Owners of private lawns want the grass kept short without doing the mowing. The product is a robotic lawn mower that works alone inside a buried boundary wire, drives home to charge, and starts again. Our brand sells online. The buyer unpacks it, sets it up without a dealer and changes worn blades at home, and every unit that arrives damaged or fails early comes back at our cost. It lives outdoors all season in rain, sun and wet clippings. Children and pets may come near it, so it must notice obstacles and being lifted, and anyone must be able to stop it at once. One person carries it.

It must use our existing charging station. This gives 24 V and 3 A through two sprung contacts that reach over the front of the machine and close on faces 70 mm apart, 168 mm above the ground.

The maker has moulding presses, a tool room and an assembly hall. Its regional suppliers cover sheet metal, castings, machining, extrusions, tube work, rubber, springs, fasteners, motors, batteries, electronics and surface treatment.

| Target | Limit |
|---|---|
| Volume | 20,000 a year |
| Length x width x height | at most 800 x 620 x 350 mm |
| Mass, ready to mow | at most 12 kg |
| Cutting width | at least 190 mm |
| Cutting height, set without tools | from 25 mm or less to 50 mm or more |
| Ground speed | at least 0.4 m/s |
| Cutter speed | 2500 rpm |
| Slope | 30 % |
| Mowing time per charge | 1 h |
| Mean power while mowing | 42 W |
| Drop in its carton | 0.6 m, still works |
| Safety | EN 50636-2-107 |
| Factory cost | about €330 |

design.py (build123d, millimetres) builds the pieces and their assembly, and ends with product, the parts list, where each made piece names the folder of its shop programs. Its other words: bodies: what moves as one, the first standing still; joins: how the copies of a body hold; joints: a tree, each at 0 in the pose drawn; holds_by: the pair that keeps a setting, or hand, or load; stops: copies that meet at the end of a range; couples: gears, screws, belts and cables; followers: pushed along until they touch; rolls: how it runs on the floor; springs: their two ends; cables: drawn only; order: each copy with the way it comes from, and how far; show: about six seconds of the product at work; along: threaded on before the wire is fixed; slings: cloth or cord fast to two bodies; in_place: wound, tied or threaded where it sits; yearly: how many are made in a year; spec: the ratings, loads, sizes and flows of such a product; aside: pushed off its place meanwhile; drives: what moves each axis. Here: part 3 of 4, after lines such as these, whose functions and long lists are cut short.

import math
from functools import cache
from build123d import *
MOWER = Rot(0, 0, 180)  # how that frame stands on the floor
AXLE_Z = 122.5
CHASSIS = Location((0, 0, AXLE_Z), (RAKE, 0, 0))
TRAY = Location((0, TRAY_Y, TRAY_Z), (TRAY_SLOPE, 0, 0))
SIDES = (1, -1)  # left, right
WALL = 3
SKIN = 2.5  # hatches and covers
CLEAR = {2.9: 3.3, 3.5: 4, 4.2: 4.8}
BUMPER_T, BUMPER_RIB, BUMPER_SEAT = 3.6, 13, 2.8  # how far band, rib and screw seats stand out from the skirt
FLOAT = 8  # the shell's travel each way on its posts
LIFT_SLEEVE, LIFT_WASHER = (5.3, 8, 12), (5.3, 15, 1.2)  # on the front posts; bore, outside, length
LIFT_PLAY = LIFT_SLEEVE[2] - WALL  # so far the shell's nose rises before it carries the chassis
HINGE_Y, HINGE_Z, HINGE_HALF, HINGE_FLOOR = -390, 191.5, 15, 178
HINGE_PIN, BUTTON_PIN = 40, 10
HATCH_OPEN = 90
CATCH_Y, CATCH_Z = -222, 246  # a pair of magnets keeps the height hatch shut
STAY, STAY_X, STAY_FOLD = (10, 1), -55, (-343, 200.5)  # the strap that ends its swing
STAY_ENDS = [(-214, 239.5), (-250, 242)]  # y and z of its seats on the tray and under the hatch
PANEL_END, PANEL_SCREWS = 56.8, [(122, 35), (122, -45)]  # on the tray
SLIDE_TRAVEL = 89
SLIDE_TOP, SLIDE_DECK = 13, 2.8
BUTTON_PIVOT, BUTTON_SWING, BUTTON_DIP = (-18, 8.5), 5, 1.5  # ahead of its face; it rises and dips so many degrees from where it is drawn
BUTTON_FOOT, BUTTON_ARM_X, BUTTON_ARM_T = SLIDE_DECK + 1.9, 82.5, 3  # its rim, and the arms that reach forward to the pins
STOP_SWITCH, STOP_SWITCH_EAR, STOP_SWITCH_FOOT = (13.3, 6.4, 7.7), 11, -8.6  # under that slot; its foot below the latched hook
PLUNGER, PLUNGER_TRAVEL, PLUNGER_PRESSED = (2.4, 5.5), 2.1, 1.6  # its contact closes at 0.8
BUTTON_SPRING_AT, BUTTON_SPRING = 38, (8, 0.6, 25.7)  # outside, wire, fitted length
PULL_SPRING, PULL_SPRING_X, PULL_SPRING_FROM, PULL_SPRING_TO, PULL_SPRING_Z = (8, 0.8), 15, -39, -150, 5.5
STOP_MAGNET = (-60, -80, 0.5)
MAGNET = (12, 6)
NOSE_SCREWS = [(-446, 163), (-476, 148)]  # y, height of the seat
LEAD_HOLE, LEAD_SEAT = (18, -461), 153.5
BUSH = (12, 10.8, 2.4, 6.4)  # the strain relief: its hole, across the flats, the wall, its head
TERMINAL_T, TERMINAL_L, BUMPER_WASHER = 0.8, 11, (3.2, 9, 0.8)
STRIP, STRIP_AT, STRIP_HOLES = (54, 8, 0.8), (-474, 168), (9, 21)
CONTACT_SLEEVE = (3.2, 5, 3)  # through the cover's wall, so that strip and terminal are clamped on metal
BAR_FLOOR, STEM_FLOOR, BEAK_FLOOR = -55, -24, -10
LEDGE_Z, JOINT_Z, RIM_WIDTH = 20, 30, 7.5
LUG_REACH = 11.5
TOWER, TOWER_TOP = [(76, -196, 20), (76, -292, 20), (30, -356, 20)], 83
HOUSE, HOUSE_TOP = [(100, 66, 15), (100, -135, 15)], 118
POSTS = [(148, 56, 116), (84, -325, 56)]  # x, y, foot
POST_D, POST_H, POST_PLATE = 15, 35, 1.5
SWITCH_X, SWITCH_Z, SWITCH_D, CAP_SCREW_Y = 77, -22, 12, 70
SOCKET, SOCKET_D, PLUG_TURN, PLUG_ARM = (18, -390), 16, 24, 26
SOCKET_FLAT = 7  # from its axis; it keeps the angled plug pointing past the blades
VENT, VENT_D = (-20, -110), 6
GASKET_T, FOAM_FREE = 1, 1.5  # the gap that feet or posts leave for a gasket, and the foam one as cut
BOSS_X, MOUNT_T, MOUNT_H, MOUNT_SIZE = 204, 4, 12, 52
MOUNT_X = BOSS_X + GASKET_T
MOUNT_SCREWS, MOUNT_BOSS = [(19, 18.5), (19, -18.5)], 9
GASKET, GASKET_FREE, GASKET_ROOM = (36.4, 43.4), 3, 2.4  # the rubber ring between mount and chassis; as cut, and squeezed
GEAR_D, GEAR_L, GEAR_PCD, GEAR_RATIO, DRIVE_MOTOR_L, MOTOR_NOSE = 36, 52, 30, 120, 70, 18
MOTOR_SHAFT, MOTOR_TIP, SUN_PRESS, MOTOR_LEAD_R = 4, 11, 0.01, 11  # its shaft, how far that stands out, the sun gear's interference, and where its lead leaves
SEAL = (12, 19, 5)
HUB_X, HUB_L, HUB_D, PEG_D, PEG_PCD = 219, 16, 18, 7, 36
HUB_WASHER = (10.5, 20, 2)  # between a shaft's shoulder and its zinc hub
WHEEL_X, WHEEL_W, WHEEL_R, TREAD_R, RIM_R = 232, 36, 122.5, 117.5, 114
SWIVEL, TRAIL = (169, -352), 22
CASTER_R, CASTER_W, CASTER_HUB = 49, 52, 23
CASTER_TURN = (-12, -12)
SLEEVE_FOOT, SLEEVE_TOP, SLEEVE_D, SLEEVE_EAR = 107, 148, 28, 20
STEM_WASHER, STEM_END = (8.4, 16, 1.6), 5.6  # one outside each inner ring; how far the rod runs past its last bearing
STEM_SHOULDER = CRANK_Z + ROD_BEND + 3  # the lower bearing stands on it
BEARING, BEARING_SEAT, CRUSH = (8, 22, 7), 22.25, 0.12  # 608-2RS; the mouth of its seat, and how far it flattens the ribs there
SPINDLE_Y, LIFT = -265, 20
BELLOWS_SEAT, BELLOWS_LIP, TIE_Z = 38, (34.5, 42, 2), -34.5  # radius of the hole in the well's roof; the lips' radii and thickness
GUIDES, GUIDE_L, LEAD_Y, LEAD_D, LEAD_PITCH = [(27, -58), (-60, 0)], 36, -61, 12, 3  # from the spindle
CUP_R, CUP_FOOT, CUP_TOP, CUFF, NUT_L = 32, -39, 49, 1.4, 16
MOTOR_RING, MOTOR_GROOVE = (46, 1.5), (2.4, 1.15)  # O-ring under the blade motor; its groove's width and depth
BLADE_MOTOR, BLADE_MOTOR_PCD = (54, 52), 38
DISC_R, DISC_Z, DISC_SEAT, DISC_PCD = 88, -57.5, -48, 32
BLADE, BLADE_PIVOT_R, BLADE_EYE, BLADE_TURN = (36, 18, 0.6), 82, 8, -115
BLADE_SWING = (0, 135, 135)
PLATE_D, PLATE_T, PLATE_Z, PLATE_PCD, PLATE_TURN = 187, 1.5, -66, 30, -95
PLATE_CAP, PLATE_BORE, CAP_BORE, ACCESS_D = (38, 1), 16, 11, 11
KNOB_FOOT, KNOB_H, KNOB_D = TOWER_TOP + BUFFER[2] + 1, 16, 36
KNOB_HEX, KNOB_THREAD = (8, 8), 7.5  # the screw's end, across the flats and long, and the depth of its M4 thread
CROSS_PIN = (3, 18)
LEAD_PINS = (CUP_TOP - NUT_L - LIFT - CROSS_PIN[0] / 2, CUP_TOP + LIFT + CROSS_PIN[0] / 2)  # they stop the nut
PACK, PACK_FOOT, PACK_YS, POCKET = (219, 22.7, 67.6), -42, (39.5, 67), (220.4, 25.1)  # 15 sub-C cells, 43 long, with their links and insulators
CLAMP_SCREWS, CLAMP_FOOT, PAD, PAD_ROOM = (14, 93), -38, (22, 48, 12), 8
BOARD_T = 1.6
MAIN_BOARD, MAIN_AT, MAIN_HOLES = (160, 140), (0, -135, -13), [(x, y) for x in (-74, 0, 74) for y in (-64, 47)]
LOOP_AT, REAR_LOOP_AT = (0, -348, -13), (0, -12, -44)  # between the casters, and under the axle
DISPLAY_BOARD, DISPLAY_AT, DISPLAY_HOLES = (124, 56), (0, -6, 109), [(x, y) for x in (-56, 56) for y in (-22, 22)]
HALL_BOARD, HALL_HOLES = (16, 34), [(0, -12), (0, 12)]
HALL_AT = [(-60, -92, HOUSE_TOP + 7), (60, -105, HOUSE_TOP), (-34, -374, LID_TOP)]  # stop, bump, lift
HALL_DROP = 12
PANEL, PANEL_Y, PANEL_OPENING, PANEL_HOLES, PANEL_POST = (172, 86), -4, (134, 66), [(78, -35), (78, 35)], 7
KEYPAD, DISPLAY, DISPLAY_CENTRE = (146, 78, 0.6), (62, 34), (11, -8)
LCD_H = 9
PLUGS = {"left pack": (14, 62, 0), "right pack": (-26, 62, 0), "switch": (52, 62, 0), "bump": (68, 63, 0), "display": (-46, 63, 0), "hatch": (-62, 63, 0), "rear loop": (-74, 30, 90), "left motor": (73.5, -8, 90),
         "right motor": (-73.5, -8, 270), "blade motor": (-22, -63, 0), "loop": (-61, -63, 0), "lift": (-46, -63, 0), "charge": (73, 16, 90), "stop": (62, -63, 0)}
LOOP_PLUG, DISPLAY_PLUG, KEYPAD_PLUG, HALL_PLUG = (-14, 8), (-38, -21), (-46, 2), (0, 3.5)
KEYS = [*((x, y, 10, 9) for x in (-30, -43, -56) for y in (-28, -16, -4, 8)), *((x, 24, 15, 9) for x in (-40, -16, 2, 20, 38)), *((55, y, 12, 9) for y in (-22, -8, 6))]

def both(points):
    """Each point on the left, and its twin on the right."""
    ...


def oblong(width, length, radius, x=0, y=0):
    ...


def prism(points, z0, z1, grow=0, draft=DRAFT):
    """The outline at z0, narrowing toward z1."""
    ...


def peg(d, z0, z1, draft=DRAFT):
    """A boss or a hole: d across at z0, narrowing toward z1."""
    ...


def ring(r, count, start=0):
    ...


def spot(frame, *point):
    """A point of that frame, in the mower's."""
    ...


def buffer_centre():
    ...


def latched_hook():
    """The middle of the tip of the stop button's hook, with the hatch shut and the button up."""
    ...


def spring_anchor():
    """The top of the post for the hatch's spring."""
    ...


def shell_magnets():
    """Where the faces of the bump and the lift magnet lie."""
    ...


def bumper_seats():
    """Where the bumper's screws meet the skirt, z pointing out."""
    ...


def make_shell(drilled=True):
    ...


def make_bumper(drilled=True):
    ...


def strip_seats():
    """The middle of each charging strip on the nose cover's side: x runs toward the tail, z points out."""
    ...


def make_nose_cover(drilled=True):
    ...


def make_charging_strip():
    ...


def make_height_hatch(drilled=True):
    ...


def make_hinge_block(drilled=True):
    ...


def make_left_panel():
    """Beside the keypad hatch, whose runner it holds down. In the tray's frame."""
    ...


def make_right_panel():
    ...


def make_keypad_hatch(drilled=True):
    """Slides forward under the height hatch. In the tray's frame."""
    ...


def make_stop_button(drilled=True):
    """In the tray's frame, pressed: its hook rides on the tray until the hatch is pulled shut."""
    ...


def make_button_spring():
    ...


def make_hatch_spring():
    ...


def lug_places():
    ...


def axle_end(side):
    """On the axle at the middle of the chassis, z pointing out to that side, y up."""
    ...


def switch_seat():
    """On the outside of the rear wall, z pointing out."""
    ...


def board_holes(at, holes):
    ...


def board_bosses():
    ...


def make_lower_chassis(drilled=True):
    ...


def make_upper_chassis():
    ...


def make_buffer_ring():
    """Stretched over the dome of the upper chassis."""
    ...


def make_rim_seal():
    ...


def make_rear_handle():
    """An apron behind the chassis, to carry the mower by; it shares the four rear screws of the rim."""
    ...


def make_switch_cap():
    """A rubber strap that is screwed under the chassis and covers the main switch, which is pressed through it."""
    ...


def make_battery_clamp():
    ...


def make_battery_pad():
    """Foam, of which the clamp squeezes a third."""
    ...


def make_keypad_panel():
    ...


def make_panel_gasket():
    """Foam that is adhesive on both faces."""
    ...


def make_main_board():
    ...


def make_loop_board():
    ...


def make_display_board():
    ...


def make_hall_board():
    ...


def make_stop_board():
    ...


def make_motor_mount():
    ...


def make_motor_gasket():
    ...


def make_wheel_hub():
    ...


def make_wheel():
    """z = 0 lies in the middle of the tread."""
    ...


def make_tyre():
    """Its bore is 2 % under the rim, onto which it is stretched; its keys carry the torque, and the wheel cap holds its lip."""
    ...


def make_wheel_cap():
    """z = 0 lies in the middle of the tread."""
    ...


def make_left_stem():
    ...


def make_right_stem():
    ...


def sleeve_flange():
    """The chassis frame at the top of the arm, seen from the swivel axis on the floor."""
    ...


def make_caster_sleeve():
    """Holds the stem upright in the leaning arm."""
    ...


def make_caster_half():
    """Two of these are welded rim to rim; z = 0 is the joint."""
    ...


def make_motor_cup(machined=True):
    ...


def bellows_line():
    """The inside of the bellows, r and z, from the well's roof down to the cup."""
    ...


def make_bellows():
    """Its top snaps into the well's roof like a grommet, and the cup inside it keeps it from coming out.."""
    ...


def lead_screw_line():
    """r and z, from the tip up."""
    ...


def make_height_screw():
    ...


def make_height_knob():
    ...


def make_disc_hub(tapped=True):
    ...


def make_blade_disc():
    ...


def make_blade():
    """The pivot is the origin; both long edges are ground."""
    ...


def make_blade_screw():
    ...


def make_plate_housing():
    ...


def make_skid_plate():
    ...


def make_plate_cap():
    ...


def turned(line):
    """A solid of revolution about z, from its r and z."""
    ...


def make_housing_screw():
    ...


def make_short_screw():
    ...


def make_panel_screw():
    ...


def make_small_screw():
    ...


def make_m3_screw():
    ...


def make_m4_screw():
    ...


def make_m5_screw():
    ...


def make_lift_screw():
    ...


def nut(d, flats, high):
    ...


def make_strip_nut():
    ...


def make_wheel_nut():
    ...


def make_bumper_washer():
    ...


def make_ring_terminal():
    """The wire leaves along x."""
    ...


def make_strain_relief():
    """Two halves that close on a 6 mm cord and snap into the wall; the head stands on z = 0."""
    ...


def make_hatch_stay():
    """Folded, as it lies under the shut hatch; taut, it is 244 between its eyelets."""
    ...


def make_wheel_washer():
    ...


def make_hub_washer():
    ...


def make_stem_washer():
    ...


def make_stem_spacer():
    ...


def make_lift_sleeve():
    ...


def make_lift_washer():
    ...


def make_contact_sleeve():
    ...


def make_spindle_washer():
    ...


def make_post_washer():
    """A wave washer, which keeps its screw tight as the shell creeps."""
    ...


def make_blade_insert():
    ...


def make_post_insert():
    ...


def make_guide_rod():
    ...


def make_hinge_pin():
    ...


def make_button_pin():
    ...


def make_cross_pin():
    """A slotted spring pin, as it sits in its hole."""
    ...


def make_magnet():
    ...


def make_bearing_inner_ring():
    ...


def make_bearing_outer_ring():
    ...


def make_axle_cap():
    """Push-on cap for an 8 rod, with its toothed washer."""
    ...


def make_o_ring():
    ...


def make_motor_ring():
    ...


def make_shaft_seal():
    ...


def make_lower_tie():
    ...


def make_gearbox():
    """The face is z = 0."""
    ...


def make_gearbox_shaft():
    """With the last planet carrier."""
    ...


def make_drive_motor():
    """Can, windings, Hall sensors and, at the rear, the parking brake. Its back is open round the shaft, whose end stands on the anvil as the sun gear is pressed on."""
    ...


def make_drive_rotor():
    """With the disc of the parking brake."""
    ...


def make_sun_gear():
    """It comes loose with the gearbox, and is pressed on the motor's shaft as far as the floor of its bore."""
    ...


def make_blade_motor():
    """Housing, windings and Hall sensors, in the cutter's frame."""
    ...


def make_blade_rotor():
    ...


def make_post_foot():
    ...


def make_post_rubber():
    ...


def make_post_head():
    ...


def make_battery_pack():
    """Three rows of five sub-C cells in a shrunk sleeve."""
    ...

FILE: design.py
def make_main_switch():
    r = SWITCH_D / 2
    with BuildPart() as switch:
        add(turned([(0, -17), (r, -17), (r, 0), (r + 1.5, 0), (r + 1.5, 1.6, 0.6), (4.2, 1.6), (4.2, 9.7, 1), (0, 9.7)]))
        with Locations(*both([(2.8, 0, -18.5)])):
            Box(0.8, 2.8, 3)
    return switch.part


def make_stop_switch():
    """z = 0 is the top of the plunger where the latched hook holds it."""
    length, width, high = STOP_SWITCH
    foot = STOP_SWITCH_FOOT
    with BuildPart() as switch:
        add([prism(oblong(length, width, 0.5), foot, foot + high, draft=0), prism(oblong(2 * STOP_SWITCH_EAR + width, width, 3), foot, foot + BOARD_T, draft=0)])
        add(peg(PLUNGER[0] + 0.1, 0, PLUNGER_PRESSED - PLUNGER_TRAVEL - PLUNGER[1], 0), mode=Mode.SUBTRACT)
        with Locations(*both([(STOP_SWITCH_EAR, 0)])):
            add(peg(CLEAR[2.9], foot, 0, 0), mode=Mode.SUBTRACT)
    return switch.part


def make_stop_plunger():
    """Standing out, as it does with the hatch open."""
    (d, length), top = PLUNGER, PLUNGER_PRESSED
    return turned([(0, top - length), (d / 2, top - length), (d / 2, top, 1), (0, top)])


def make_switch_nut():
    return nut(SWITCH_D, 15, 2.5)


def make_charge_socket():
    """M12 T socket; the plug comes from +z."""
    with BuildPart() as socket:
        add(turned([(0, -15), (SOCKET_D / 2, -15), (SOCKET_D / 2, 0), (10, 0), (10, 4, 0.5), (6, 4), (6, -5), (4.2, -5), (4.2, 3.5), (0, 3.5)]))
        add(prism(oblong(4, SOCKET_D, 0, SOCKET_FLAT + 2), 0, -15, draft=0), mode=Mode.SUBTRACT)
    return socket.part


def make_socket_nut():
    return nut(SOCKET_D, 19, 3)


def make_charge_plug():
    """M12 T angled plug; z = 0 is the front of its threaded ring."""
    with BuildPart() as plug:
        add(turned([(4.35, 0), (6, 0), (6, 8.5), (10, 8.5), (10, 14), (8.5, 14), (8.5, PLUG_TURN), (0, PLUG_TURN), (0, 9), (4.35, 9)]))
        with PolarLocations(10, 24):
            add(peg(0.9, 8.5, 14, 0), mode=Mode.SUBTRACT)
        with Locations(Location((0, 0, PLUG_TURN), (0, 90, 0))):
            add(turned([(0, -9), (9, -9, 4), (9, 12), (5, PLUG_ARM), (0, PLUG_ARM)]))
    return plug.part


def make_keypad():
    with BuildPart() as keypad:
        add(prism(oblong(*KEYPAD[:2], 5), 0, KEYPAD[2], draft=0))
        add(prism(oblong(*DISPLAY, 2, *DISPLAY_CENTRE), -1, 2, draft=0), mode=Mode.SUBTRACT)
        add([prism(oblong(w, h, 2, x, y), KEYPAD[2], KEYPAD[2] + 0.4, draft=0) for x, y, w, h in KEYS])
    return keypad.part


def make_keypad_window():
    with BuildPart() as window:
        add(prism(oblong(*DISPLAY, 2, *DISPLAY_CENTRE), 0, KEYPAD[2], draft=0))
    return window.part


def make_display():
    with BuildPart() as display:
        add(prism(oblong(*DISPLAY, 2), 0, LCD_H, draft=0))
    return display.part


def make_vent():
    return turned([(1.5, -6), (VENT_D / 2 - 0.6, -6), (VENT_D / 2 + 0.35, -WALL - 0.1), (VENT_D / 2, -WALL - 0.1), (VENT_D / 2, 0), (6.5, 0), (6.5, 3, 1), (0, 3), (0, 1), (1.5, 1)])


# ---- Where the pieces stand
FLIP = Rot(180, 0, 0)
FRAME, RUNWAY = MOWER * CHASSIS, MOWER * TRAY
CUTTER = FRAME * Pos(0, SPINDLE_Y)
DISC = CUTTER * Rot(0, 0, BLADE_TURN)
PLATE = CUTTER * Rot(0, 0, PLATE_TURN)
LEAD = CUTTER * Pos(0, LEAD_Y)
KEYBOARD = FRAME * Pos(0, PANEL_Y, HOUSE_TOP + GASKET_T)
INLET = FRAME * Pos(*SOCKET, BEAK_FLOOR) * FLIP
PLUG = INLET * Pos(0, 0, -4.5) * Rot(0, 0, 172)
MOUNTS = [FRAME * axle_end(side) * Pos(0, 0, MOUNT_X) for side in SIDES]
WHEELS = [MOWER * Pos(0, 0, AXLE_Z) * axle_end(side) * Rot(0, 0, -90) for side in SIDES]
SWIVELS = [MOWER * Pos(side * SWIVEL[0], SWIVEL[1]) for side in SIDES]
STEMS = [swivel * Rot(0, 0, turn) for swivel, turn in zip(SWIVELS, CASTER_TURN)]
CASTERS = [frame * Pos(0, -TRAIL, CASTER_R) * Rot(0, 90 * side, 0) for frame, side in zip(STEMS, SIDES)]
BLADES = [DISC * Rot(0, 0, turn) * Pos(BLADE_PIVOT_R, 0, DISC_Z) for turn in (0, 120, 240)]
FEET = [FRAME * Pos(*p) for p in both(POSTS)]
STRIPS, BUMPER_SEATS = [MOWER * seat for seat in strip_seats()], [MOWER * seat for seat in bumper_seats()]
HALLS = [FRAME * Pos(x, y, z - HALL_DROP + BOARD_T) * Rot(0, 180, 0) for x, y, z in HALL_AT]
TERMINALS = [seat * Pos(STRIP_HOLES[0], 0, -CONTACT_SLEEVE[2]) * Rot(0, 180, 0) for seat in STRIPS]
STOP_AT, ANCHOR = MOWER * Pos(latched_hook()), MOWER * Pos(spring_anchor())
MAGNETS = [*shell_magnets(), TRAY * Pos(*STOP_MAGNET), *(Pos(0, CATCH_Y, CATCH_Z + z) for z in (-WALL - MAGNET[1], 0.3))]  # bump, lift, stop, and the catch's pair
BEARINGS = [*(frame * Pos(0, 0, z) for frame in STEMS for z in (STEM_SHOULDER, SLEEVE_TOP - BEARING[2])),
            *(frame * Pos(0, 0, z) for frame in CASTERS for z in (-CASTER_HUB, CASTER_HUB - BEARING[2])), CUTTER * Pos(0, 0, PLATE_Z)]
STEM_SHOULDERS = [*(frame * Pos(0, 0, STEM_SHOULDER) * FLIP for frame in STEMS), *(frame * Pos(0, 0, -CASTER_HUB) * FLIP for frame in CASTERS)]
STEM_ENDS = [*(frame * Pos(0, 0, SLEEVE_TOP) for frame in STEMS), *(frame * Pos(0, 0, CASTER_HUB) for frame in CASTERS)]

if __name__ == "__main__":
    housing_screw, short_screw, panel_screw, small_screw = make_housing_screw(), make_short_screw(), make_panel_screw(), make_small_screw()
    m3_screw, m4_screw, m5_screw, magnet = make_m3_screw(), make_m4_screw(), make_m5_screw(), make_magnet()
    gasket, mount, shaft_seal = make_motor_gasket(), make_motor_mount(), make_shaft_seal()
    gearbox, shaft, sun_gear, motor, rotor = make_gearbox(), make_gearbox_shaft(), make_sun_gear(), make_drive_motor(), make_drive_rotor()
    hub, wheel, tyre, cap, washer, wheel_nut = make_wheel_hub(), make_wheel(), make_tyre(), make_wheel_cap(), make_wheel_washer(), make_wheel_nut()
    sleeve, half, inner_ring, outer_ring, axle_cap = make_caster_sleeve(), make_caster_half(), make_bearing_inner_ring(), make_bearing_outer_ring(), make_axle_cap()
    rod, blade, blade_screw, blade_insert = make_guide_rod(), make_blade(), make_blade_screw(), make_blade_insert()
    post_insert, post_foot, post_rubber, post_head = make_post_insert(), make_post_foot(), make_post_rubber(), make_post_head()
    pack, hall_board, strip, strip_nut, button_pin = make_battery_pack(), make_hall_board(), make_charging_strip(), make_strip_nut(), make_button_pin()
    cross_pin, terminal, bumper_washer, post_washer = make_cross_pin(), make_ring_terminal(), make_bumper_washer(), make_post_washer()
    hub_washer, stem_washer, loop_board, contact_sleeve = make_hub_washer(), make_stem_washer(), make_loop_board(), make_contact_sleeve()
    lift_sleeve, lift_washer, lift_screw, stem_spacer = make_lift_sleeve(), make_lift_washer(), make_lift_screw(), make_stem_spacer()
    strip_holes = [seat * Pos(x, 0) for seat in STRIPS for x in STRIP_HOLES]
    assembly = Compound(children=[
        FRAME * make_lower_chassis(),  # Lower chassis-1
        FRAME * make_upper_chassis(),  # Upper chassis-1
        FRAME * make_rim_seal(),  # Rim seal-1
        FRAME * make_rear_handle(),  # Rear handle-1
        *[FRAME * place * Pos(LUG_REACH, 0, JOINT_Z + WALL * (2 if k < 4 else 1)) * housing_screw for k, place in enumerate(lug_places())],  # Rim screw
        *[frame * Pos(0, 0, -(GASKET_ROOM + GASKET_FREE) / 2) * gasket for frame in MOUNTS],  # Motor gasket
        *[frame * mount for frame in MOUNTS],  # Motor mount
        *[frame * Pos(x, y, MOUNT_T) * housing_screw for frame in MOUNTS for x, y in both(MOUNT_SCREWS)],  # Mount screw
        *[frame * Pos(0, 0, MOUNT_T + SEAL[2]) * FLIP * shaft_seal for frame in MOUNTS],  # Shaft seal
        *[frame * gearbox for frame in MOUNTS],  # Gearbox
        *[frame * Pos(x, y, MOUNT_T) * m3_screw for frame in MOUNTS for x, y in ring(GEAR_PCD / 2, 4)],  # Gearbox screw
        *[frame * motor for frame in MOUNTS],  # Drive motor
        *[frame * rotor for frame in MOUNTS],  # Drive rotor
        *[frame * sun_gear for frame in MOUNTS],  # Sun gear
        *[frame * Pos(0, 0, MOUNT_X) * shaft for frame in WHEELS],  # Gearbox shaft
        *[frame * Pos(0, 0, -HUB_WASHER[2]) * hub_washer for frame in (*(f * Pos(0, 0, HUB_X) for f in WHEELS), DISC * Pos(0, 0, DISC_SEAT + 6) * FLIP)],  # Hub washer
        *[frame * Pos(0, 0, HUB_X) * hub for frame in WHEELS],  # Wheel hub
        *[frame * Pos(0, 0, WHEEL_X) * wheel for frame in WHEELS],  # Wheel
        *[frame * Pos(0, 0, WHEEL_X) * tyre for frame in WHEELS],  # Tyre
        *[frame * Pos(0, 0, WHEEL_X) * cap for frame in WHEELS],  # Wheel cap
        *[frame * Pos(0, 0, HUB_X + HUB_L) * washer for frame in WHEELS],  # Wheel washer
        *[frame * Pos(0, 0, HUB_X + HUB_L + 2) * wheel_nut for frame in WHEELS],  # Wheel nut
        *[frame * sleeve for frame in SWIVELS],  # Caster sleeve
        *[frame * sleeve_flange() * Pos(0, s * SLEEVE_EAR, WALL) * housing_screw for frame in SWIVELS for s in SIDES],  # Sleeve screw
        STEMS[0] * make_left_stem(),  # Left caster stem-1
        STEMS[1] * make_right_stem(),  # Right caster stem-1
        *[frame * turn * half for frame in CASTERS for turn in (Rot(0, 0, 0), FLIP)],  # Caster wheel half
        *[frame * inner_ring for frame in BEARINGS],  # Bearing inner ring
        *[frame * outer_ring for frame in BEARINGS],  # Bearing outer ring
        *[frame * Pos(0, 0, STEM_SHOULDER + BEARING[2]) * stem_spacer for frame in STEMS],  # Stem spacer
        *[frame * stem_washer for frame in STEM_SHOULDERS],  # Shoulder washer
        *[frame * stem_washer for frame in STEM_ENDS],  # Cap washer
        *[frame * Pos(0, 0, STEM_WASHER[2]) * axle_cap for frame in STEM_ENDS],  # Axle cap
        *[CUTTER * Pos(x, y, STEM_FLOOR + WALL) * rod for x, y in GUIDES],  # Guide rod
        CUTTER * make_motor_cup(),  # Motor cup-1
        CUTTER * make_bellows(),  # Bellows-1
        CUTTER * Pos(0, 0, TIE_Z) * make_lower_tie(),  # Lower bellows tie-1
        LEAD * make_height_screw(),  # Height screw-1
        LEAD * Pos(0, 0, KNOB_FOOT - 1.4) * make_o_ring(),  # O-ring-1
        LEAD * Pos(0, 0, KNOB_FOOT + 0.2) * make_height_knob(),  # Height knob-1
        LEAD * Pos(0, 0, KNOB_FOOT + 0.2 + KNOB_H) * m4_screw,  # Knob screw-1
        LEAD * Pos(0, 0, TOWER_TOP) * make_buffer_ring(),  # Buffer ring-1
        *[LEAD * Location((-CROSS_PIN[1] / 2, 0, z), (0, 90, 0)) * Rot(0, 0, 90) * cross_pin for z in LEAD_PINS],  # Cross pin
        CUTTER * Pos(0, 0, CUP_FOOT + WALL - MOTOR_GROOVE[1] / 2) * make_motor_ring(),  # Motor O-ring-1
        CUTTER * make_blade_motor(),  # Blade motor-1

        *[CUTTER * Pos(x, y, CUP_FOOT) * FLIP * m4_screw for x, y in ring(BLADE_MOTOR_PCD / 2, 3, 90)],  # Blade motor screw
        DISC * make_blade_rotor(),  # Blade rotor-1
        DISC * make_disc_hub(),  # Disc hub-1
        DISC * make_blade_disc(),  # Blade disc-1
        *[DISC * Pos(x, y, DISC_SEAT - WALL) * FLIP * m4_screw for x, y in ring(DISC_PCD / 2, 3)],  # Disc screw
        *[frame * FLIP * blade_insert for frame in BLADES],  # Blade insert
        *[frame * blade_screw for frame in BLADES],  # Blade screw
        *[frame * Location((0, 0, -0.95), (0, 0, swing)) * blade for frame, swing in zip(BLADES, BLADE_SWING)],  # Blade
        PLATE * Pos(0, 0, PLATE_Z) * make_plate_housing(),  # Plate housing-1
        PLATE * Pos(0, 0, PLATE_Z - PLATE_T) * make_skid_plate(),  # Skid plate-1
        PLATE * Pos(0, 0, PLATE_Z - PLATE_T - PLATE_CAP[1]) * make_plate_cap(),  # Plate cap-1
        *[PLATE * Pos(x, y, PLATE_Z - PLATE_T - PLATE_CAP[1]) * FLIP * small_screw for x, y in ring(PLATE_PCD / 2, 4)],  # Plate screw
        DISC * Pos(0, 0, PLATE_Z - 1) * make_spindle_washer(),  # Spindle washer-1
        DISC * Pos(0, 0, PLATE_Z - 1) * FLIP * m5_screw,  # Spindle screw-1
        *[FRAME * Pos(0, y, PACK_FOOT) * pack for y in PACK_YS],  # Battery pack
        FRAME * Pos(0, sum(PACK_YS) / 2, PACK_FOOT + PACK[2] + PAD_ROOM - PAD[2]) * make_battery_pad(),  # Battery pad-1
        FRAME * make_battery_clamp(),  # Battery clamp-1
        *[FRAME * Pos(0, y, CLAMP_FOOT + WALL) * housing_screw for y in CLAMP_SCREWS],  # Clamp screw
        FRAME * Pos(MAIN_AT) * make_main_board(),  # Main board-1
        *[FRAME * Pos(at) * loop_board for at in (LOOP_AT, REAR_LOOP_AT)],  # Loop board
        *[FRAME * Pos(x, y, z + BOARD_T) * small_screw for x, y, z in board_bosses()],  # Board screw
        HALLS[0] * make_stop_board(),  # Stop board-1
        *[frame * hall_board for frame in HALLS[1:]],  # Hall board
        *[frame * Pos(x, y, BOARD_T) * small_screw for frame in HALLS for x, y in HALL_HOLES],  # Hall board screw
        FRAME * Pos(DISPLAY_AT) * make_display_board(),  # Display board-1
        *[FRAME * Pos(p) * FLIP * small_screw for p in board_holes(DISPLAY_AT, DISPLAY_HOLES)],  # Display board screw
        FRAME * Pos(DISPLAY_CENTRE[0], DISPLAY_CENTRE[1] + PANEL_Y, DISPLAY_AT[2] + BOARD_T) * make_display(),  # Display-1
        KEYBOARD * Pos(0, 0, -(GASKET_T + FOAM_FREE) / 2) * make_panel_gasket(),  # Panel gasket-1
        KEYBOARD * make_keypad_panel(),  # Keypad panel-1
        KEYBOARD * Pos(0, 0, SKIN) * make_keypad(),  # Keypad-1
        KEYBOARD * Pos(0, 0, SKIN) * make_keypad_window(),  # Keypad window-1
        *[KEYBOARD * Pos(x, y, SKIN) * short_screw for x, y in both(PANEL_HOLES)],  # Keypad screw
        FRAME * Pos(*VENT, HOUSE_TOP) * make_vent(),  # Vent-1
        FRAME * switch_seat() * make_main_switch(),  # Main switch-1
        FRAME * switch_seat() * Pos(0, 0, -WALL - 2.5) * make_switch_nut(),  # Switch nut-1
        FRAME * make_switch_cap(),  # Switch cap-1
        FRAME * Pos(SWITCH_X, CAP_SCREW_Y, BAR_FLOOR - SKIN) * FLIP * short_screw,  # Cap screw-1
        INLET * make_charge_socket(),  # Charge socket-1
        INLET * Pos(0, 0, -WALL - 3) * make_socket_nut(),  # Socket nut-1
        PLUG * make_charge_plug(),  # Charge plug-1
        *[frame * post_insert for frame in FEET],  # Post insert
        *[frame * post_foot for frame in FEET],  # Post foot
        *[frame * post_rubber for frame in FEET],  # Post rubber
        *[frame * post_head for frame in FEET],  # Post head
        *[frame * Pos(0, 0, POST_H + WALL) * post_washer for frame in FEET[:2]],  # Post washer
        *[frame * Pos(0, 0, POST_H + WALL + 0.5) * m5_screw for frame in FEET[:2]],  # Post screw
        *[frame * Pos(0, 0, POST_H) * lift_sleeve for frame in FEET[2:]],  # Lift sleeve
        *[frame * Pos(0, 0, POST_H + LIFT_SLEEVE[2]) * lift_washer for frame in FEET[2:]],  # Lift washer
        *[frame * Pos(0, 0, POST_H + LIFT_SLEEVE[2] + LIFT_WASHER[2]) * lift_screw for frame in FEET[2:]],  # Lift screw
        MOWER * make_shell(),  # Shell-1
        *[MOWER * frame * magnet for frame in MAGNETS],  # Magnet
        MOWER * make_bumper(),  # Bumper-1
        *[seat * Pos(0, 0, BUMPER_SEAT) * bumper_washer for seat in BUMPER_SEATS],  # Bumper washer
        *[seat * Pos(0, 0, BUMPER_SEAT + BUMPER_WASHER[2]) * small_screw for seat in BUMPER_SEATS],  # Bumper screw
        MOWER * Pos(*LEAD_HOLE, LEAD_SEAT) * make_strain_relief(),  # Strain relief-1
        MOWER * make_nose_cover(),  # Nose cover-1
        *[MOWER * Pos(0, y, z - WALL) * FLIP * housing_screw for y, z in NOSE_SCREWS],  # Nose screw
        *[seat * strip for seat in STRIPS],  # Charging strip
        *[hole * Pos(0, 0, STRIP[2]) * m3_screw for hole in strip_holes],  # Strip screw
        *[frame * FLIP * contact_sleeve for frame in TERMINALS],  # Contact sleeve
        *[frame * terminal for frame in TERMINALS],  # Ring terminal
        *[hole * Pos(0, 0, -SKIN if k % 2 else -CONTACT_SLEEVE[2] - TERMINAL_T) * FLIP * strip_nut for k, hole in enumerate(strip_holes)],  # Strip nut
        MOWER * make_height_hatch(),  # Height hatch-1
        MOWER * make_hinge_block(),  # Hinge block-1
        MOWER * Location((-HINGE_PIN / 2, HINGE_Y, HINGE_Z), (0, 90, 0)) * make_hinge_pin(),  # Hinge pin-1
        MOWER * Pos(STAY_X, 0) * make_hatch_stay(),  # Hatch stay-1
        *[MOWER * Pos(STAY_X, *end) * turn * Pos(0, 0, STAY[1]) * short_screw for end, turn in zip(STAY_ENDS, (Rot(0, 0, 0), FLIP))],  # Stay screw
        RUNWAY * make_left_panel(),  # Left panel-1
        RUNWAY * make_right_panel(),  # Right panel-1
        *[RUNWAY * Pos(x, y, -WALL) * FLIP * panel_screw for x, y in both(PANEL_SCREWS)],  # Panel screw
        RUNWAY * make_keypad_hatch(),  # Keypad hatch-1
        RUNWAY * make_stop_button(),  # Stop button-1
        *[RUNWAY * Location((side * (BUTTON_ARM_X + BUTTON_ARM_T / 2), *BUTTON_PIVOT), (0, -90 * side, 0)) * button_pin for side in SIDES],  # Button pin
        RUNWAY * Pos(0, BUTTON_SPRING_AT, SLIDE_DECK) * make_button_spring(),  # Button spring-1
        RUNWAY * Location((PULL_SPRING_X, PULL_SPRING_FROM, PULL_SPRING_Z), (90, 0, 0)) * make_hatch_spring(),  # Hatch spring-1
        ANCHOR * bumper_washer,  # Spring washer-1
        ANCHOR * Pos(0, 0, BUMPER_WASHER[2]) * small_screw,  # Spring screw-1
        STOP_AT * make_stop_switch(),  # Stop switch-1
        STOP_AT * make_stop_plunger(),  # Stop plunger-1
        *[STOP_AT * Pos(s * STOP_SWITCH_EAR, 0, STOP_SWITCH_FOOT) * FLIP * small_screw for s in SIDES],  # Stop switch screw
    ])


# ---- The product
def way(frame, *direction):
    return list(spot(frame, *direction) - frame.position)


def copies(name, *numbers):
    return [f"{name}-{n}" for n in numbers or (1,)]


def ones(*names):
    return [f"{name}-1" for name in names]


def run(name, first, last):
    return copies(name, *range(first, last + 1))


def put(names, frame=Location(), sense=1, travel=60):
    """A step of the order: the pieces come along the frame's z."""
    return {"put": names, "from": way(frame, 0, 0, sense), "travel": travel}


def built(name, steps, *how):
    """A group, and the step that puts it in."""
    return [{"group": name, "steps": steps}, put([f"@{name}"], *how)]


def hinge(name, on, frame, **words):
    return {"name": name, "type": "hinge", "on": on, "moves": name, "at": list(frame.position), "axis": way(frame, 0, 0, 1), **words}


def made(folder, material, finish, **words):
    return {"folder": folder, "material": material, "finish": finish, **words}


def unit(name, material, finish, grams, **words):
    return {"bought": name, "material": material, "finish": finish, "grams": grams, **words}


def thread(male, d, pitch, z0, z1, x=0, y=0):
    return {"male": male, "d": d, "pitch": pitch, "from": [x, y, z0], "to": [x, y, z1]}


def cable(d, colour, *points):
    return {"d": d, "finish": f"{colour} rubber", "through": list(points)}


def on(body, frame, *points):
    """Points of a cable, as x, y, z and perhaps a direction in that frame."""
    return [[body, list(spot(frame, *p[:3])), *(way(frame, *v) for v in p[3:])] for p in points]


def inside(*points):
    return on("chassis", FRAME, *points)


def into(plug, shift=0):
    """The last two points of a lead to that plug of the main board."""
    x, y = MAIN_AT[0] + PLUGS[plug][0] + shift, MAIN_AT[1] + PLUGS[plug][1]
    return inside((x, y, MAIN_AT[2] + 24), (x, y, MAIN_AT[2] + BOARD_T, DOWN))


UP, DOWN, ACROSS = (0, 0, 1), (0, 0, -1), Rot(0, 90, 0)
HANDS = ("left", "right")
BLACK, GREY, OLIVE = "#1e1f20 plastic", "#2c2d2c plastic", "#4d4b3c plastic"
GEARBOX = "planetary gearbox 36 mm, three stages, 120:1, 4.5 N m, ball and needle bearing at the output"
WHEEL_MOTOR = "brushless motor 36 mm, 18 V 30 W, 0.055 N m at 4800 rpm, with Hall sensor encoder and spring-applied holding brake, 0.05 N m, 12 V 5 W"
SPINDLE_MOTOR = "brushless motor 54 mm, 18 V 30 W, 0.1 N m at 2500 rpm, sealed ball bearings, with Hall sensor encoder"
POST = "rubber buffer mount 15 x 35 M5, stud 8 mm and tapped hole, chloroprene"
MEMBRANE = "membrane keypad, 20 keys, self-adhesive, with window"
SWITCH = "sealed latching push switch 12 mm, 24 V 10 A"
MICROSWITCH = "sealed snap-action microswitch IP67, pin plunger, normally open, gold contacts, 30 V 0.1 A, with flange and lead"
INLET_SOCKET = "sealed panel socket M12 T-coded, 4 poles, 63 V 12 A, with a flat"
KNOB_TURN = LIFT / LEAD_PITCH * 360
WIRES, PACK_WIRES = (("red", -2), ("black", 2)), (("red", -4), ("black", 0), ("yellow", 4))  # colour, and place in the plug
HALL_WIRES, BOARD_WIRES = (("red", -2), ("black", 0), ("yellow", 2)), (("red", -3), ("black", -1), ("yellow", 1), ("white", 3))

bodies = {"chassis": ones("Lower chassis")}
joins, joints, couples, drives, drive_steps, wheel_steps, caster_steps = [], [], [], [], [], [], []
for k, (hand, side) in enumerate(zip(HANDS, SIDES)):
    n, axle = k + 1, MOUNTS[k]
    mine = lambda *names: [f"{name}-{n}" for name in names]
    upright, level = (2 * k + 1, 2 * k + 2), (2 * k + 5, 2 * k + 6)
    stem_name, halves = f"{hand.title()} caster stem-1", copies("Caster wheel half", *upright)
    bearing = lambda number: [f"Bearing outer ring-{number}", f"Bearing inner ring-{number}"]
    bodies |= {f"{hand} wheel": mine("Gearbox shaft", "Hub washer", "Wheel hub", "Wheel", "Tyre", "Wheel cap", "Wheel washer", "Wheel nut"), f"{hand} rotor": mine("Drive rotor", "Sun gear"),
               f"{hand} swivel": [stem_name, *mine("Stem spacer"), *copies("Bearing inner ring", *upright, *level), *(c for name in ("Shoulder washer", "Cap washer", "Axle cap") for c in copies(name, n, n + 2))],
               f"{hand} caster": [*halves, *copies("Bearing outer ring", *level)], f"{hand} front post": [f"Post head-{n + 2}", *mine("Lift sleeve", "Lift washer", "Lift screw")]}
    joins += [[*mine("Sun gear", "Drive rotor"), "press"], [*mine("Tyre", "Wheel"), "press"], [*mine("Shaft seal", "Motor mount"), "press"], [*halves, "weld"],
              [*mine("Wheel", "Wheel hub"), "press"], *([name, stem_name, how] for piece, how in (("Axle cap", "press"), ("Shoulder washer", "weld")) for name in copies(piece, n, n + 2)),
              *([ring, f"Caster sleeve-{n}", "press"] for ring in copies("Bearing outer ring", *upright)), *([ring, half, "press"] for ring, half in zip(copies("Bearing outer ring", *level), halves[::-1]))]
    joints += [hinge(f"{hand} wheel", "chassis", FRAME * Pos(side * WHEEL_X, 0) * ACROSS), hinge(f"{hand} rotor", "chassis", FRAME * Pos(side * (MOUNT_X - GEAR_L), 0) * ACROSS),
               hinge(f"{hand} swivel", "chassis", SWIVELS[k] * Pos(0, 0, SLEEVE_TOP - 20)), hinge(f"{hand} caster", f"{hand} swivel", CASTERS[k]),
               {**hinge(f"{hand} front post", "shell", FEET[k + 2] * Pos(0, 0, POST_H)), "type": "slide", "range": [-LIFT_PLAY, 0]}]  # it stays behind with the chassis as the shell is lifted
    couples.append({"follows": f"{hand} rotor", "drive": f"{hand} wheel", "ratio": GEAR_RATIO, "between": mine("Sun gear", "Gearbox shaft"), "unit": True})
    drives.append({"joint": f"{hand} wheel", "by": mine("Drive motor", "Drive rotor"), "rated": 4.5, "peak": 6.5, "speed": 240})
    drive_steps += [*built(f"{hand} drive", [
        {"put": mine("Motor mount")}, put(mine("Shaft seal"), axle), put(mine("Gearbox", "Gearbox shaft"), axle, -1),
        *built(f"{hand} motor", [{"put": mine("Drive rotor", "Drive motor")}, put(mine("Sun gear"), axle)], axle, -1),
        put(run("Gearbox screw", 4 * k + 1, 4 * n), axle), put(mine("Motor gasket"), axle, -1, 140)], axle, 1, 150), put(run("Mount screw", 4 * k + 1, 4 * n), axle)]
    wheel_steps += [put(mine("Hub washer"), axle), put(mine("Wheel hub"), axle), *built(f"{hand} rim", [{"put": mine("Wheel")}, put(mine("Tyre"), axle)], axle), *(put([name], axle) for name in mine("Wheel cap", "Wheel washer", "Wheel nut"))]
    caster_steps += [
        *built(f"{hand} sleeve", [{"put": mine("Caster sleeve")}, put(bearing(upright[0]), Location(), -1), put(mine("Stem spacer")), put(bearing(upright[1]))], Location(), 1, 80), put(copies("Sleeve screw", *upright), FRAME),
        *built(f"{hand} caster", [{"put": [stem_name]}, put(mine("Shoulder washer")), put(copies("Shoulder washer", n + 2), CASTERS[k], 1, 70), *built(f"{hand} caster wheel", [
            {"put": halves[:1]}, put(halves[1:], CASTERS[k], -1), put(bearing(level[0]), CASTERS[k], -1), put(bearing(level[1]), CASTERS[k])], CASTERS[k], 1, 70),
            *(put(copies(name, n + 2), CASTERS[k]) for name in ("Cap washer", "Axle cap"))], Location(), -1, 160), put(mine("Cap washer")), put(mine("Axle cap"))]

product = {
    "name": "Robotic lawn mower",
    "yearly": 20000,
    "pieces": {
        "Shell": made("shell", "ASA", GREY),
        "Bumper": made("bumper", "rubber EPDM", "black rubber"),
        "Nose cover": made("nose_cover", "ASA", GREY),
        "Charging strip": made("charging_strip", "phosphor bronze", "nickel"),
        "Height hatch": made("height_hatch", "ASA", GREY),
        "Hinge block": made("hinge_block", "ASA", GREY),
        "Left panel": made("left_panel", "ASA", GREY),
        "Right panel": made("right_panel", "ASA", GREY),
        "Keypad hatch": made("keypad_hatch", "ASA", GREY),
        "Stop button": made("stop_button", "ASA", "#c4503f plastic"),
        "Button spring": made("button_spring", "stainless steel 304", "stainless steel"),
        "Hatch spring": made("hatch_spring", "stainless steel 304", "stainless steel"),
        "Lower chassis": made("lower_chassis", "ASA", OLIVE),
        "Upper chassis": made("upper_chassis", "ASA", OLIVE),
        "Buffer ring": made("buffer_ring", "rubber EPDM", "black rubber"),
        "Rear handle": made("rear_handle", "ASA", BLACK),
        "Switch cap": made("switch_cap", "rubber EPDM", "black rubber"),
        "Battery clamp": made("battery_clamp", "ASA", BLACK),
        "Battery pad": made("battery_pad", "foam", "black foam"),
        "Keypad panel": made("keypad_panel", "ASA", BLACK),
        "Panel gasket": made("panel_gasket", "foam", "black foam"),
        "Motor mount": made("motor_mount", "PA6-GF30", OLIVE),
        "Motor gasket": made("motor_gasket", "rubber EPDM", "black rubber"),
        "Wheel hub": made("wheel_hub", "zinc", "zinc"),
        "Wheel": made("wheel", "PP", GREY),
        "Tyre": made("tyre", "TPE", "#2a2926 rubber"),
        "Wheel cap": made("wheel_cap", "ASA", "#62666a plastic"),
        "Caster sleeve": made("caster_sleeve", "PA6-GF30", BLACK),
        "Left caster stem": made("left_stem", "stainless steel 304", "stainless steel"),
        "Right caster stem": made("right_stem", "stainless steel 304", "stainless steel"),
        "Caster wheel half": made("caster_half", "ASA", "#35342e plastic"),
        "Motor cup": made("motor_cup", "PA6-GF30", BLACK, threads=[thread(False, LEAD_D, LEAD_PITCH, CUP_TOP, CUP_TOP - NUT_L, y=LEAD_Y)]),
        "Bellows": made("bellows", "rubber EPDM", "black rubber"),
        "Height screw": made("height_screw", "cold-heading steel C10C", "zinc steel", threads=[
            thread(True, LEAD_D, LEAD_PITCH, lead_screw_line()[0][1], lead_screw_line()[3][1]), thread(False, 4, 0.7, lead_screw_line()[-1][1], lead_screw_line()[-1][1] - KNOB_THREAD)]),
        "Height knob": made("height_knob", "ASA", "#e0701e plastic"),
        "Disc hub": made("disc_hub", "zinc", "zinc"),
        "Blade disc": made("blade_disc", "PA6-GF30", BLACK),
        "Blade": made("blade", "stainless steel 420", "steel"),
        "Blade screw": made("blade_screw", "bolt steel 23MnB4", "zinc steel", threads=[thread(True, 4, 0.7, 1, 6)]),
        "Plate housing": made("plate_housing", "PA6-GF30", BLACK),
        "Skid plate": made("skid_plate", "aluminium 5052-H32", "aluminium"),
        "Plate cap": made("plate_cap", "aluminium 5052-H32", "aluminium"),
        **{name: made(name.lower().replace(" ", "_"), "FR4", "green") for name in ("Main board", "Loop board", "Display board", "Hall board", "Stop board")},
        **{f"{name} screw": {"bought": "TAPPING 4.2x16"} for name in ("Rim", "Mount", "Sleeve", "Clamp", "Nose")},
        **{f"{name} screw": {"bought": "TAPPING 3.5x9.5"} for name in ("Keypad", "Cap", "Stay")},
        **{f"{name} screw": {"bought": "TAPPING 2.9x9.5"} for name in ("Plate", "Board", "Hall board", "Display board", "Bumper", "Spring", "Stop switch")},
        **{f"{name} screw": {"bought": "ISO7380 M4x8 with nylon locking patch"} for name in ("Blade motor", "Disc", "Knob")},
        "Spindle screw": {"bought": "ISO7380 M5x10 with nylon locking patch"},
        "Post screw": {"bought": "ISO7380 M5x10"},
        "Post washer": {"bought": "DIN137 M5"},
        "Lift screw": {"bought": "ISO7380 M5x20 with nylon locking patch"},
        "Lift sleeve": unit("round spacer M5 x 12, bore 5.3, outside 8, stainless", "stainless steel", "stainless steel", 2.7),
        "Stem spacer": unit("round spacer M8 x 20, bore 8.4, outside 12, aluminium", "aluminium", "aluminium", 3.1),
        "Lift washer": unit("large or penny washer ISO7093 M5, 15 x 1.2, stainless", "stainless steel", "stainless steel", 1.5),
        "Contact sleeve": unit("round spacer M3 x 3, bore 3.2, outside 5, brass, nickel plated", "brass, nickel plated", "nickel", 0.3),
        "Hub washer": {"bought": "ISO7089 M10, 300 HV"},
        **{f"{name} washer": unit("plain washer ISO 7089, 8.4 x 16 x 1.6, stainless A2", "stainless steel 304", "stainless steel", 1.8) for name in ("Shoulder", "Cap")},
        "Panel screw": {"bought": "TAPPING 3.5x13"},
        "Gearbox screw": {"bought": "ISO7380 M3x10 sealing screw, with O-ring under the head and nylon locking patch"},
        "Strip screw": {"bought": "ISO7380 M3x10"},
        **{f"Bearing {name} ring": unit("ball bearing 608-2RS, 8 x 22 x 7, sealed", "bearing steel", "steel", grams) for name, grams in (("inner", 4), ("outer", 8))},
        "Strip nut": {"bought": "ISO10511 M3"},
        "Wheel nut": {"bought": "ISO7040 M8"},
        "Spindle washer": {"bought": "ISO7089 M5"},
        "Blade insert": {"bought": "INSERT M4x6"},
        "Post insert": {"bought": "INSERT M5x8"},
        "Guide rod": {"bought": "ISO2338 8x100"},
        **{f"{name} pin": unit(f"knurled pin 3 x {length}, knurled 4 mm at one end, stainless", "stainless steel", "stainless steel", round(0.055 * length, 1)) for name, length in (("Hinge", HINGE_PIN), ("Button", BUTTON_PIN))},
        "Cross pin": unit("slotted spring pin ISO 8752 3 x 18, heavy duty, 6.32 kN, stainless", "stainless spring steel", "stainless steel", 0.6),
        "Magnet": {"bought": "MAGNET 12x6"},
        "O-ring": {"bought": "ORING 10x2"},
        "Motor O-ring": {"bought": "ORING 46x1.5"},
        **{f"{name} washer": unit("large or penny washer ISO7093 M3, 9 x 0.8, zinc steel", "mild steel", "zinc steel", 0.35) for name in ("Bumper", "Spring")},
        "Ring terminal": unit("crimp ring terminal DIN 46234 3-1, for M3 and 0.5 to 1 mm2", "copper, tinned", "tin", 0.42),
        "Strain relief": unit("strain relief bushing, hole 12 x 10.8, round cord 6", "pa6", "black plastic", 1.56),
        "Hatch stay": unit("check strap, polyester webbing 10 x 1, with two eyelets 244 apart", "webbing", "black fabric", 2.5),
        "Wheel washer": unit("large or penny washer ISO7093 M8, 24 x 2, zinc steel", "mild steel", "zinc steel", 6.2),
        "Axle cap": unit("push-on axle cap 8 mm, domed, steel", "zinc steel", "zinc steel", 1.5),
        "Shaft seal": unit("rotary shaft seal 12 x 19 x 5, type A, nbr", "rubber", "black rubber", 2),
        "Rim seal": unit("sealing cord 4 mm, closed-cell EPDM sponge, spliced to a ring", "foam", "black foam", 10),
        "Lower bellows tie": unit("cable tie 3.6 x 300, nylon, 180 N", "pa66", "black plastic", 1.4, flexible=True),
        "Gearbox": unit(GEARBOX, "steel and zinc", "steel", 190, threads=[thread(False, MOTOR_NOSE, 1, -GEAR_L, 5 - GEAR_L), *(thread(False, 3, 0.5, 0, -8, *p) for p in ring(GEAR_PCD / 2, 4))]),
        "Sun gear": unit(GEARBOX, "hardened steel", "steel", 5),
        "Gearbox shaft": unit(GEARBOX, "steel C45", "steel", 85, threads=[thread(True, 8, 1.25, HUB_X + HUB_L - MOUNT_X - 0.5, HUB_X + HUB_L - MOUNT_X + 13.2)]),
        "Drive motor": unit(WHEEL_MOTOR, "zinc steel", "grey zinc steel", 260, threads=[thread(True, MOTOR_NOSE, 1, -GEAR_L, 5 - GEAR_L)]),
        "Drive rotor": unit(WHEEL_MOTOR, "steel", "steel", 70),
        "Blade motor": unit(SPINDLE_MOTOR, "aluminium", "black paint", 300, threads=[thread(False, 4, 0.7, CUP_FOOT + WALL, CUP_FOOT + WALL + 7, *p) for p in ring(BLADE_MOTOR_PCD / 2, 3, 90)]),
        "Blade rotor": unit(SPINDLE_MOTOR, "steel", "steel", 150, threads=[thread(False, 5, 0.8, PLATE_Z + 0.2, PLATE_Z + 11.2)]),
        "Post foot": unit(POST, "zinc steel", "zinc steel", 3.2, threads=[thread(True, 5, 0.8, 0, -8)]),
        "Post rubber": unit(POST, "rubber CR", "black rubber", 6.5),
        "Post head": unit(POST, "zinc steel", "zinc steel", 3.4, threads=[thread(False, 5, 0.8, POST_H, POST_H - 8)]),
        "Battery pack": unit("NiMH battery pack 18 V 2.2 Ah, 15 sub-C cells, with thermistor, 70 C thermal cut-out, leads and latching plug", "steel cans in a PVC sleeve", "#2f8f4a plastic", 850),
        "Main switch": unit(SWITCH, "pa66", "black plastic", 7, threads=[thread(True, SWITCH_D, 0.75, 0, -12)]),
        "Stop switch": unit(MICROSWITCH, "pbt", "black plastic", 1.6),
        "Stop plunger": unit(MICROSWITCH, "acetal", "black plastic", 0.04),
        "Switch nut": unit(SWITCH, "brass, nickel plated", "nickel", 1.6, threads=[thread(False, SWITCH_D, 0.75, 0, 2.5)]),
        "Charge socket": unit(INLET_SOCKET, "brass, nickel plated", "nickel", 20, threads=[thread(True, SOCKET_D, 1.5, 0, -15), thread(False, 12, 1, -5, 4)]),
        "Socket nut": unit(INLET_SOCKET, "brass, nickel plated", "nickel", 2.8, threads=[thread(False, SOCKET_D, 1.5, 0, 3)]),
        "Charge plug": unit("sealed angled cable plug M12 T-coded, 4 poles, 63 V 12 A", "pa66", "#6b6450 plastic", 22, threads=[thread(True, 12, 1, 0, 8.5)]),
        "Keypad": unit(MEMBRANE, "PET", "#3a3d42 plastic", 9),
        "Keypad window": unit(MEMBRANE, "PET", "clear", 2),
        "Display": unit("graphic LCD module 128 x 64, blue backlight, 3.3 V", "glass", "#3cc8e6 plastic", 28),
        "Vent": unit("snap-in vent plug 6 mm, with membrane", "pa66", "black plastic", 0.5),
    },
    "bodies": {
        **bodies,
        "cutting height": [*ones("Motor cup", "Motor O-ring", "Blade motor", "Lower bellows tie"), *run("Blade motor screw", 1, 3)],
        "height knob": [*ones("Height screw", "Height knob", "Knob screw"), *run("Cross pin", 1, 2)],
        "blade disc": [*ones("Blade rotor", "Disc hub", "Blade disc", "Spindle washer", "Spindle screw"), "Hub washer-3", "Bearing inner ring-9", *(c for name in ("Disc screw", "Blade insert", "Blade screw") for c in run(name, 1, 3))],
        **{f"blade {n}": copies("Blade", n) for n in (1, 2, 3)},
        "skid plate": [*ones("Plate housing", "Skid plate", "Plate cap"), "Bearing outer ring-9", *run("Plate screw", 1, 4)],
        "shell": [*ones("Shell", "Bumper", "Nose cover", "Hinge block", "Hinge pin", "Left panel", "Right panel", "Strain relief", "Hatch stay", "Stay screw", "Stop switch", "Spring washer", "Spring screw"), *copies("Magnet", 1, 2, 4),
                  *(c for name in ("Nose screw", "Charging strip", "Contact sleeve", "Ring terminal", "Stop switch screw", "Post head", "Post washer", "Post screw") for c in run(name, 1, 2)),
                  *(c for name in ("Bumper washer", "Bumper screw", "Strip screw", "Strip nut", "Panel screw") for c in run(name, 1, 4))],
        "height hatch": ["Height hatch-1", "Magnet-5", "Stay screw-2"],
        "keypad hatch": ["Keypad hatch-1", "Magnet-3", *run("Button pin", 1, 2)],
        "stop button": ones("Stop button"),
        "stop plunger": ones("Stop plunger"),
    },
    "joins": [
        *joins,
        *([rod, "Lower chassis-1", "press"] for rod in run("Guide rod", 1, 2)),  # wedged in a tapered seat; the upper chassis holds the other end
        *([insert, "Upper chassis-1", "press"] for insert in run("Post insert", 1, 4)),  # melted in
        *([insert, "Blade disc-1", "press"] for insert in run("Blade insert", 1, 3)),  # melted in
        *([f"Magnet-{n}", f"{holder}-1", "glue"] for n, holder in enumerate(("Shell", "Shell", "Keypad hatch", "Shell", "Height hatch"), 1)),
        *([name, "Keypad hatch-1", "press"] for name in run("Button pin", 1, 2)),
        *([name, "Height screw-1", "press"] for name in run("Cross pin", 1, 2)),
        ["Bearing outer ring-9", "Plate housing-1", "press"],
        [*ones("Hinge pin", "Hinge block"), "press"],
        [*ones("Hinge block", "Shell"), "snap"],
        [*ones("Strain relief", "Shell"), "snap"],
        [*ones("Bellows", "Lower chassis"), "snap"],
        [*ones("Buffer ring", "Upper chassis"), "press"],
        [*ones("Keypad", "Keypad panel"), "glue"],
        [*ones("Display", "Display board"), "glue"],
        *([*ones("Panel gasket", name), "glue"] for name in ("Upper chassis", "Keypad panel")),
        [*ones("Vent", "Upper chassis"), "snap"],
        [*ones("Battery pad", "Battery clamp"), "glue"],
    ],
    "joints": [
        *joints,
        {**hinge("cutting height", "chassis", CUTTER * Pos(0, 0, CUP_TOP)), "type": "slide", "range": [-LIFT, LIFT]},
        hinge("height knob", "chassis", LEAD * Pos(0, 0, KNOB_FOOT), range=[-KNOB_TURN, KNOB_TURN], holds_by=ones("O-ring", "Height screw")),
        hinge("blade disc", "cutting height", CUTTER * Pos(0, 0, CUP_FOOT)),
        *(hinge(f"blade {n}", "blade disc", frame, holds_by="load") for n, frame in enumerate(BLADES, 1)),
        hinge("skid plate", "blade disc", CUTTER * Pos(0, 0, PLATE_Z)),
        {**hinge("shell", "chassis", MOWER * Location(buffer_centre(), (-90, 0, 0))), "type": "slide", "range": [-FLOAT, FLOAT]},  # it floats so far every level way, and yaws a little
        hinge("height hatch", "shell", MOWER * Pos(0, HINGE_Y, HINGE_Z) * ACROSS, range=[0, HATCH_OPEN], holds_by="hand"),  # shut, its magnets hold it; open, it leans past upright on its stay
        {**hinge("keypad hatch", "shell", RUNWAY * Rot(-90, 0, 0)), "type": "slide", "range": [0, SLIDE_TRAVEL], "holds_by": ones("Stop button", "Shell")},
        hinge("stop button", "keypad hatch", RUNWAY * Pos(0, *BUTTON_PIVOT) * ACROSS, range=[-BUTTON_DIP, BUTTON_SWING], after={"keypad hatch": SLIDE_TRAVEL}),
        {**hinge("stop plunger", "shell", STOP_AT), "type": "slide", "range": [-PLUNGER_TRAVEL, 0]},
    ],
    "stops": [
        *({"joint": "cutting height", "at": at, "between": ["Motor cup-1", f"Cross pin-{n}"]} for n, at in enumerate((-LIFT, LIFT), 1)),
        *({"joint": "shell", "at": s * FLOAT, "between": ones("Shell", "Buffer ring")} for s in SIDES),
        *({"joint": f"{hand} front post", "at": at, "between": [name, "Shell-1"]} for n, hand in enumerate(HANDS, 1) for at, name in ((-LIFT_PLAY, f"Lift washer-{n}"), (0, f"Post head-{n + 2}"))),
        *({"joint": "keypad hatch", "at": at, "between": ones("Keypad hatch", "Shell")} for at in (0, SLIDE_TRAVEL)),
        {"joint": "height hatch", "at": 0, "between": ones("Height hatch", "Shell")},
        *({"joint": "stop button", "at": at, "between": ones("Stop button", other)} for at, other in ((-BUTTON_DIP, "Keypad hatch"), (BUTTON_SWING, "Shell"))),
    ],
    "followers": [{"joint": "stop plunger", "between": ones("Stop plunger", "Stop button"), "toward": 1}],
    "slings": [["Hatch stay-1", "shell", "height hatch"]],
    "couples": [*couples, {"follows": "cutting height", "drive": "height knob", "ratio": -LEAD_PITCH / 360, "between": ones("Motor cup", "Height screw")}],
    "drives": [*drives, {"joint": "blade disc", "by": ones("Blade motor", "Blade rotor"), "rated": 0.1, "peak": 0.22, "speed": 15000}],
    "springs": [
        *({"copy": f"Post rubber-{n}", "from": ["chassis", list(spot(frame, 0, 0, POST_PLATE))], "to": [body, list(spot(frame, 0, 0, POST_H - POST_PLATE))]}
          for n, (frame, body) in enumerate(zip(FEET, ("shell", "shell", "left front post", "right front post")), 1)),
        {"copy": "Bellows-1", "from": ["chassis", list(spot(CUTTER, 0, 0, bellows_line()[1][1]))], "to": ["cutting height", list(spot(CUTTER, 0, 0, bellows_line()[-2][1]))]},  # a gaiter that only follows the cup
        {"copy": "Button spring-1", "from": ["keypad hatch", list(spot(RUNWAY, 0, BUTTON_SPRING_AT, SLIDE_DECK))], "to": ["stop button", list(spot(RUNWAY, 0, BUTTON_SPRING_AT, SLIDE_DECK + BUTTON_SPRING[2]))]},
        {"copy": "Hatch spring-1", "from": ["keypad hatch", list(spot(RUNWAY, PULL_SPRING_X, PULL_SPRING_FROM, PULL_SPRING_Z))], "to": ["shell", list(spot(RUNWAY, PULL_SPRING_X, PULL_SPRING_TO, PULL_SPRING_Z))]},
    ],
    "rolls": {"along": way(MOWER, 0, -1, 0), "wheels": [*([f"{hand} wheel", f"Tyre-{n}"] for n, hand in enumerate(HANDS, 1)), *([f"{hand} caster", *copies("Caster wheel half", 2 * n - 1, 2 * n)] for n, hand in enumerate(HANDS, 1))]},
    # Rails: 18 V, 6 A at most (the controller limits the sum of bridges and brakes), from each pack (J1, J2) through its own fuse, shunt and MOSFET switch, which is open in the station, then the 7.5 A main fuse and the 10 A main switch (J3) to the three bridges;
    # 3.3 V, 0.3 A, for controller, Hall sensors, display and loop amplifiers, from a step-down converter that the packs or the station feed, and that shuts down under 14 V;
    # 24 V, 3 A, from the station through strips, nose lead and M12 socket (J4) to two chargers of 1.5 A, one for each pack. The controller reads each pack's voltage, current and thermistor.
    # Left and right drive motor and blade motor: a three-phase MOSFET bridge each, 1.8 A rated, 4 A peak, by an eight-core cable (three phases of 0.75 mm2, three Hall signals, 3.3 V, ground) to J5, J6 and J7, 8.5 A a contact.
    # The stop switch and the stop board's Hall sensor lie in series, and either switches off the rail of all three bridges. Bump and lift: a linear Hall board each, to J11 and J12; a lifted shell takes the lift magnet 10 further away.
    # Keypad and display: display board, by four wires to J8. Loop coils: a loop board at the front (J9) and one at the rear (J15). Each drive motor's brake takes 12 V, pulsed from the rail of the bridges, by two more cores to J5 and J6, and closes when that rail is off. A three-axis accelerometer on the main board reads the tilt.
    "cables": [
        *(cable(2, colour, *inside((s * PACK[0] / 2, y + i, 14, (s, 0, 0)), (s * (122 + i), y + i - 6, 22), (s * (120 + i), 8, 32), (s * 60, -30 + i, 32)), *into(f"{hand} pack", i))
          for hand, s, y in zip(HANDS, SIDES, PACK_YS) for colour, i in PACK_WIRES),
        *(cable(2, "red", *inside((SWITCH_X + 1.4 * i, 88, SWITCH_Z + 1.4, UP), (SWITCH_X + 1.4 * i, 87, 26), (70 + i, 55, 40), (54 + i, -45, 38)), *into("switch", i)) for _, i in WIRES),
        *(cable(5.5, "black", *inside((s * (MOUNT_X - GEAR_L - DRIVE_MOTOR_L), -MOTOR_LEAD_R, 0, (-s, 0, 0)), (s * 68, -35, 10), (s * 88, -100, 24)), *into(f"{hand} motor")) for hand, s in zip(HANDS, SIDES)),
        cable(5, "black", *on("cutting height", CUTTER, (-8, 5, CUP_FOOT + WALL + BLADE_MOTOR[1], UP), (-3, 16, 42), (17, 28, 54)), *inside((30, -197, 44), (9, -182, 35), (-13, -190, 26)), *into("blade motor")),
        cable(4, "black", *inside((*SOCKET, BEAK_FLOOR + 15, UP), (34, -376, 22), (70, -345, 22), (88, -300, 16), (90, -230, 18), (92, -150, 34)), *into("charge")),
        *(cable(1.2, "white", *inside((SOCKET[0] + 3.5, SOCKET[1] + i, BEAK_FLOOR + 15, UP), (38, -378, 14 + i), (74, -344, 12 + i), (86, -300, 8 + i), (84, -230, 10 + i)), *into("stop", i)) for i in (-1, 1)),
        *(cable(1.2, colour, *inside((LOOP_PLUG[0] + i, REAR_LOOP_AT[1] + LOOP_PLUG[1], REAR_LOOP_AT[2] + BOARD_T, UP), (-24 + i, -14, -16), (-60 + i, -50, 6), (-72 + i, -88, 18)), *into("rear loop", i)) for colour, i in BOARD_WIRES),
        *(cable(1.2, colour, *inside((LOOP_PLUG[0] + i, LOOP_AT[1] + LOOP_PLUG[1], LOOP_AT[2] + BOARD_T, UP), *((x, y, 8 + i) for x, y in ((-28, -340), (-62, -330), (-85, -296), (-85, -232)))), *into("loop", i)) for colour, i in BOARD_WIRES),
        *(cable(1.2, colour, *inside((x - i, y + HALL_PLUG[1], z - HALL_DROP, DOWN), *((p[0] + i, p[1], p[2] + i) for p in points)), *into(plug, i)) for (x, y, z), plug, points in zip(HALL_AT, ("hatch", "bump", "lift"), (
            [(-60, -80, 85), (-60, -30, 72), (-60, -28, 46), (-62, -62, 40)], [(60, -92, 82), (60, -38, 76), (60, -34, 52), (66, -62, 42)], [(-44, -362, 24), (-72, -338, 20), (-91, -298, 18), (-88, -230, 26)])) for colour, i in HALL_WIRES),
        *(cable(1.2, colour, *inside((DISPLAY_PLUG[0] - i, DISPLAY_AT[1] + DISPLAY_PLUG[1], DISPLAY_AT[2], DOWN), (-38 + i, -20, 85), (-36 + i, 10, 72), (-34 + i, 6, 48), (-44 + i, -58, 44)), *into("display", i)) for colour, i in BOARD_WIRES),
        cable(0.6, "grey", *inside((KEYPAD_PLUG[0], PANEL_Y, HOUSE_TOP + GASKET_T + SKIN, DOWN), (KEYPAD_PLUG[0], PANEL_Y, DISPLAY_AT[2] + BOARD_T, DOWN))),
        cable(0.3, "orange", *inside(*((14, DISPLAY_AT[1] + y, DISPLAY_AT[2] + z) for y, z in ((-23, 3.5), (-28, 3.5), (-29.6, 1), (-28, -1.2), (-23, -1.2))))),

        cable(6, "black", *on("chassis", PLUG, (PLUG_ARM, 0, PLUG_TURN, (1, 0, 0))), *on("shell", MOWER, (-29, -412, 64), (-28, -440, 76), (-4, -458, 98), (*LEAD_HOLE, 130, UP), (*LEAD_HOLE, LEAD_SEAT + BUSH[3], UP))),
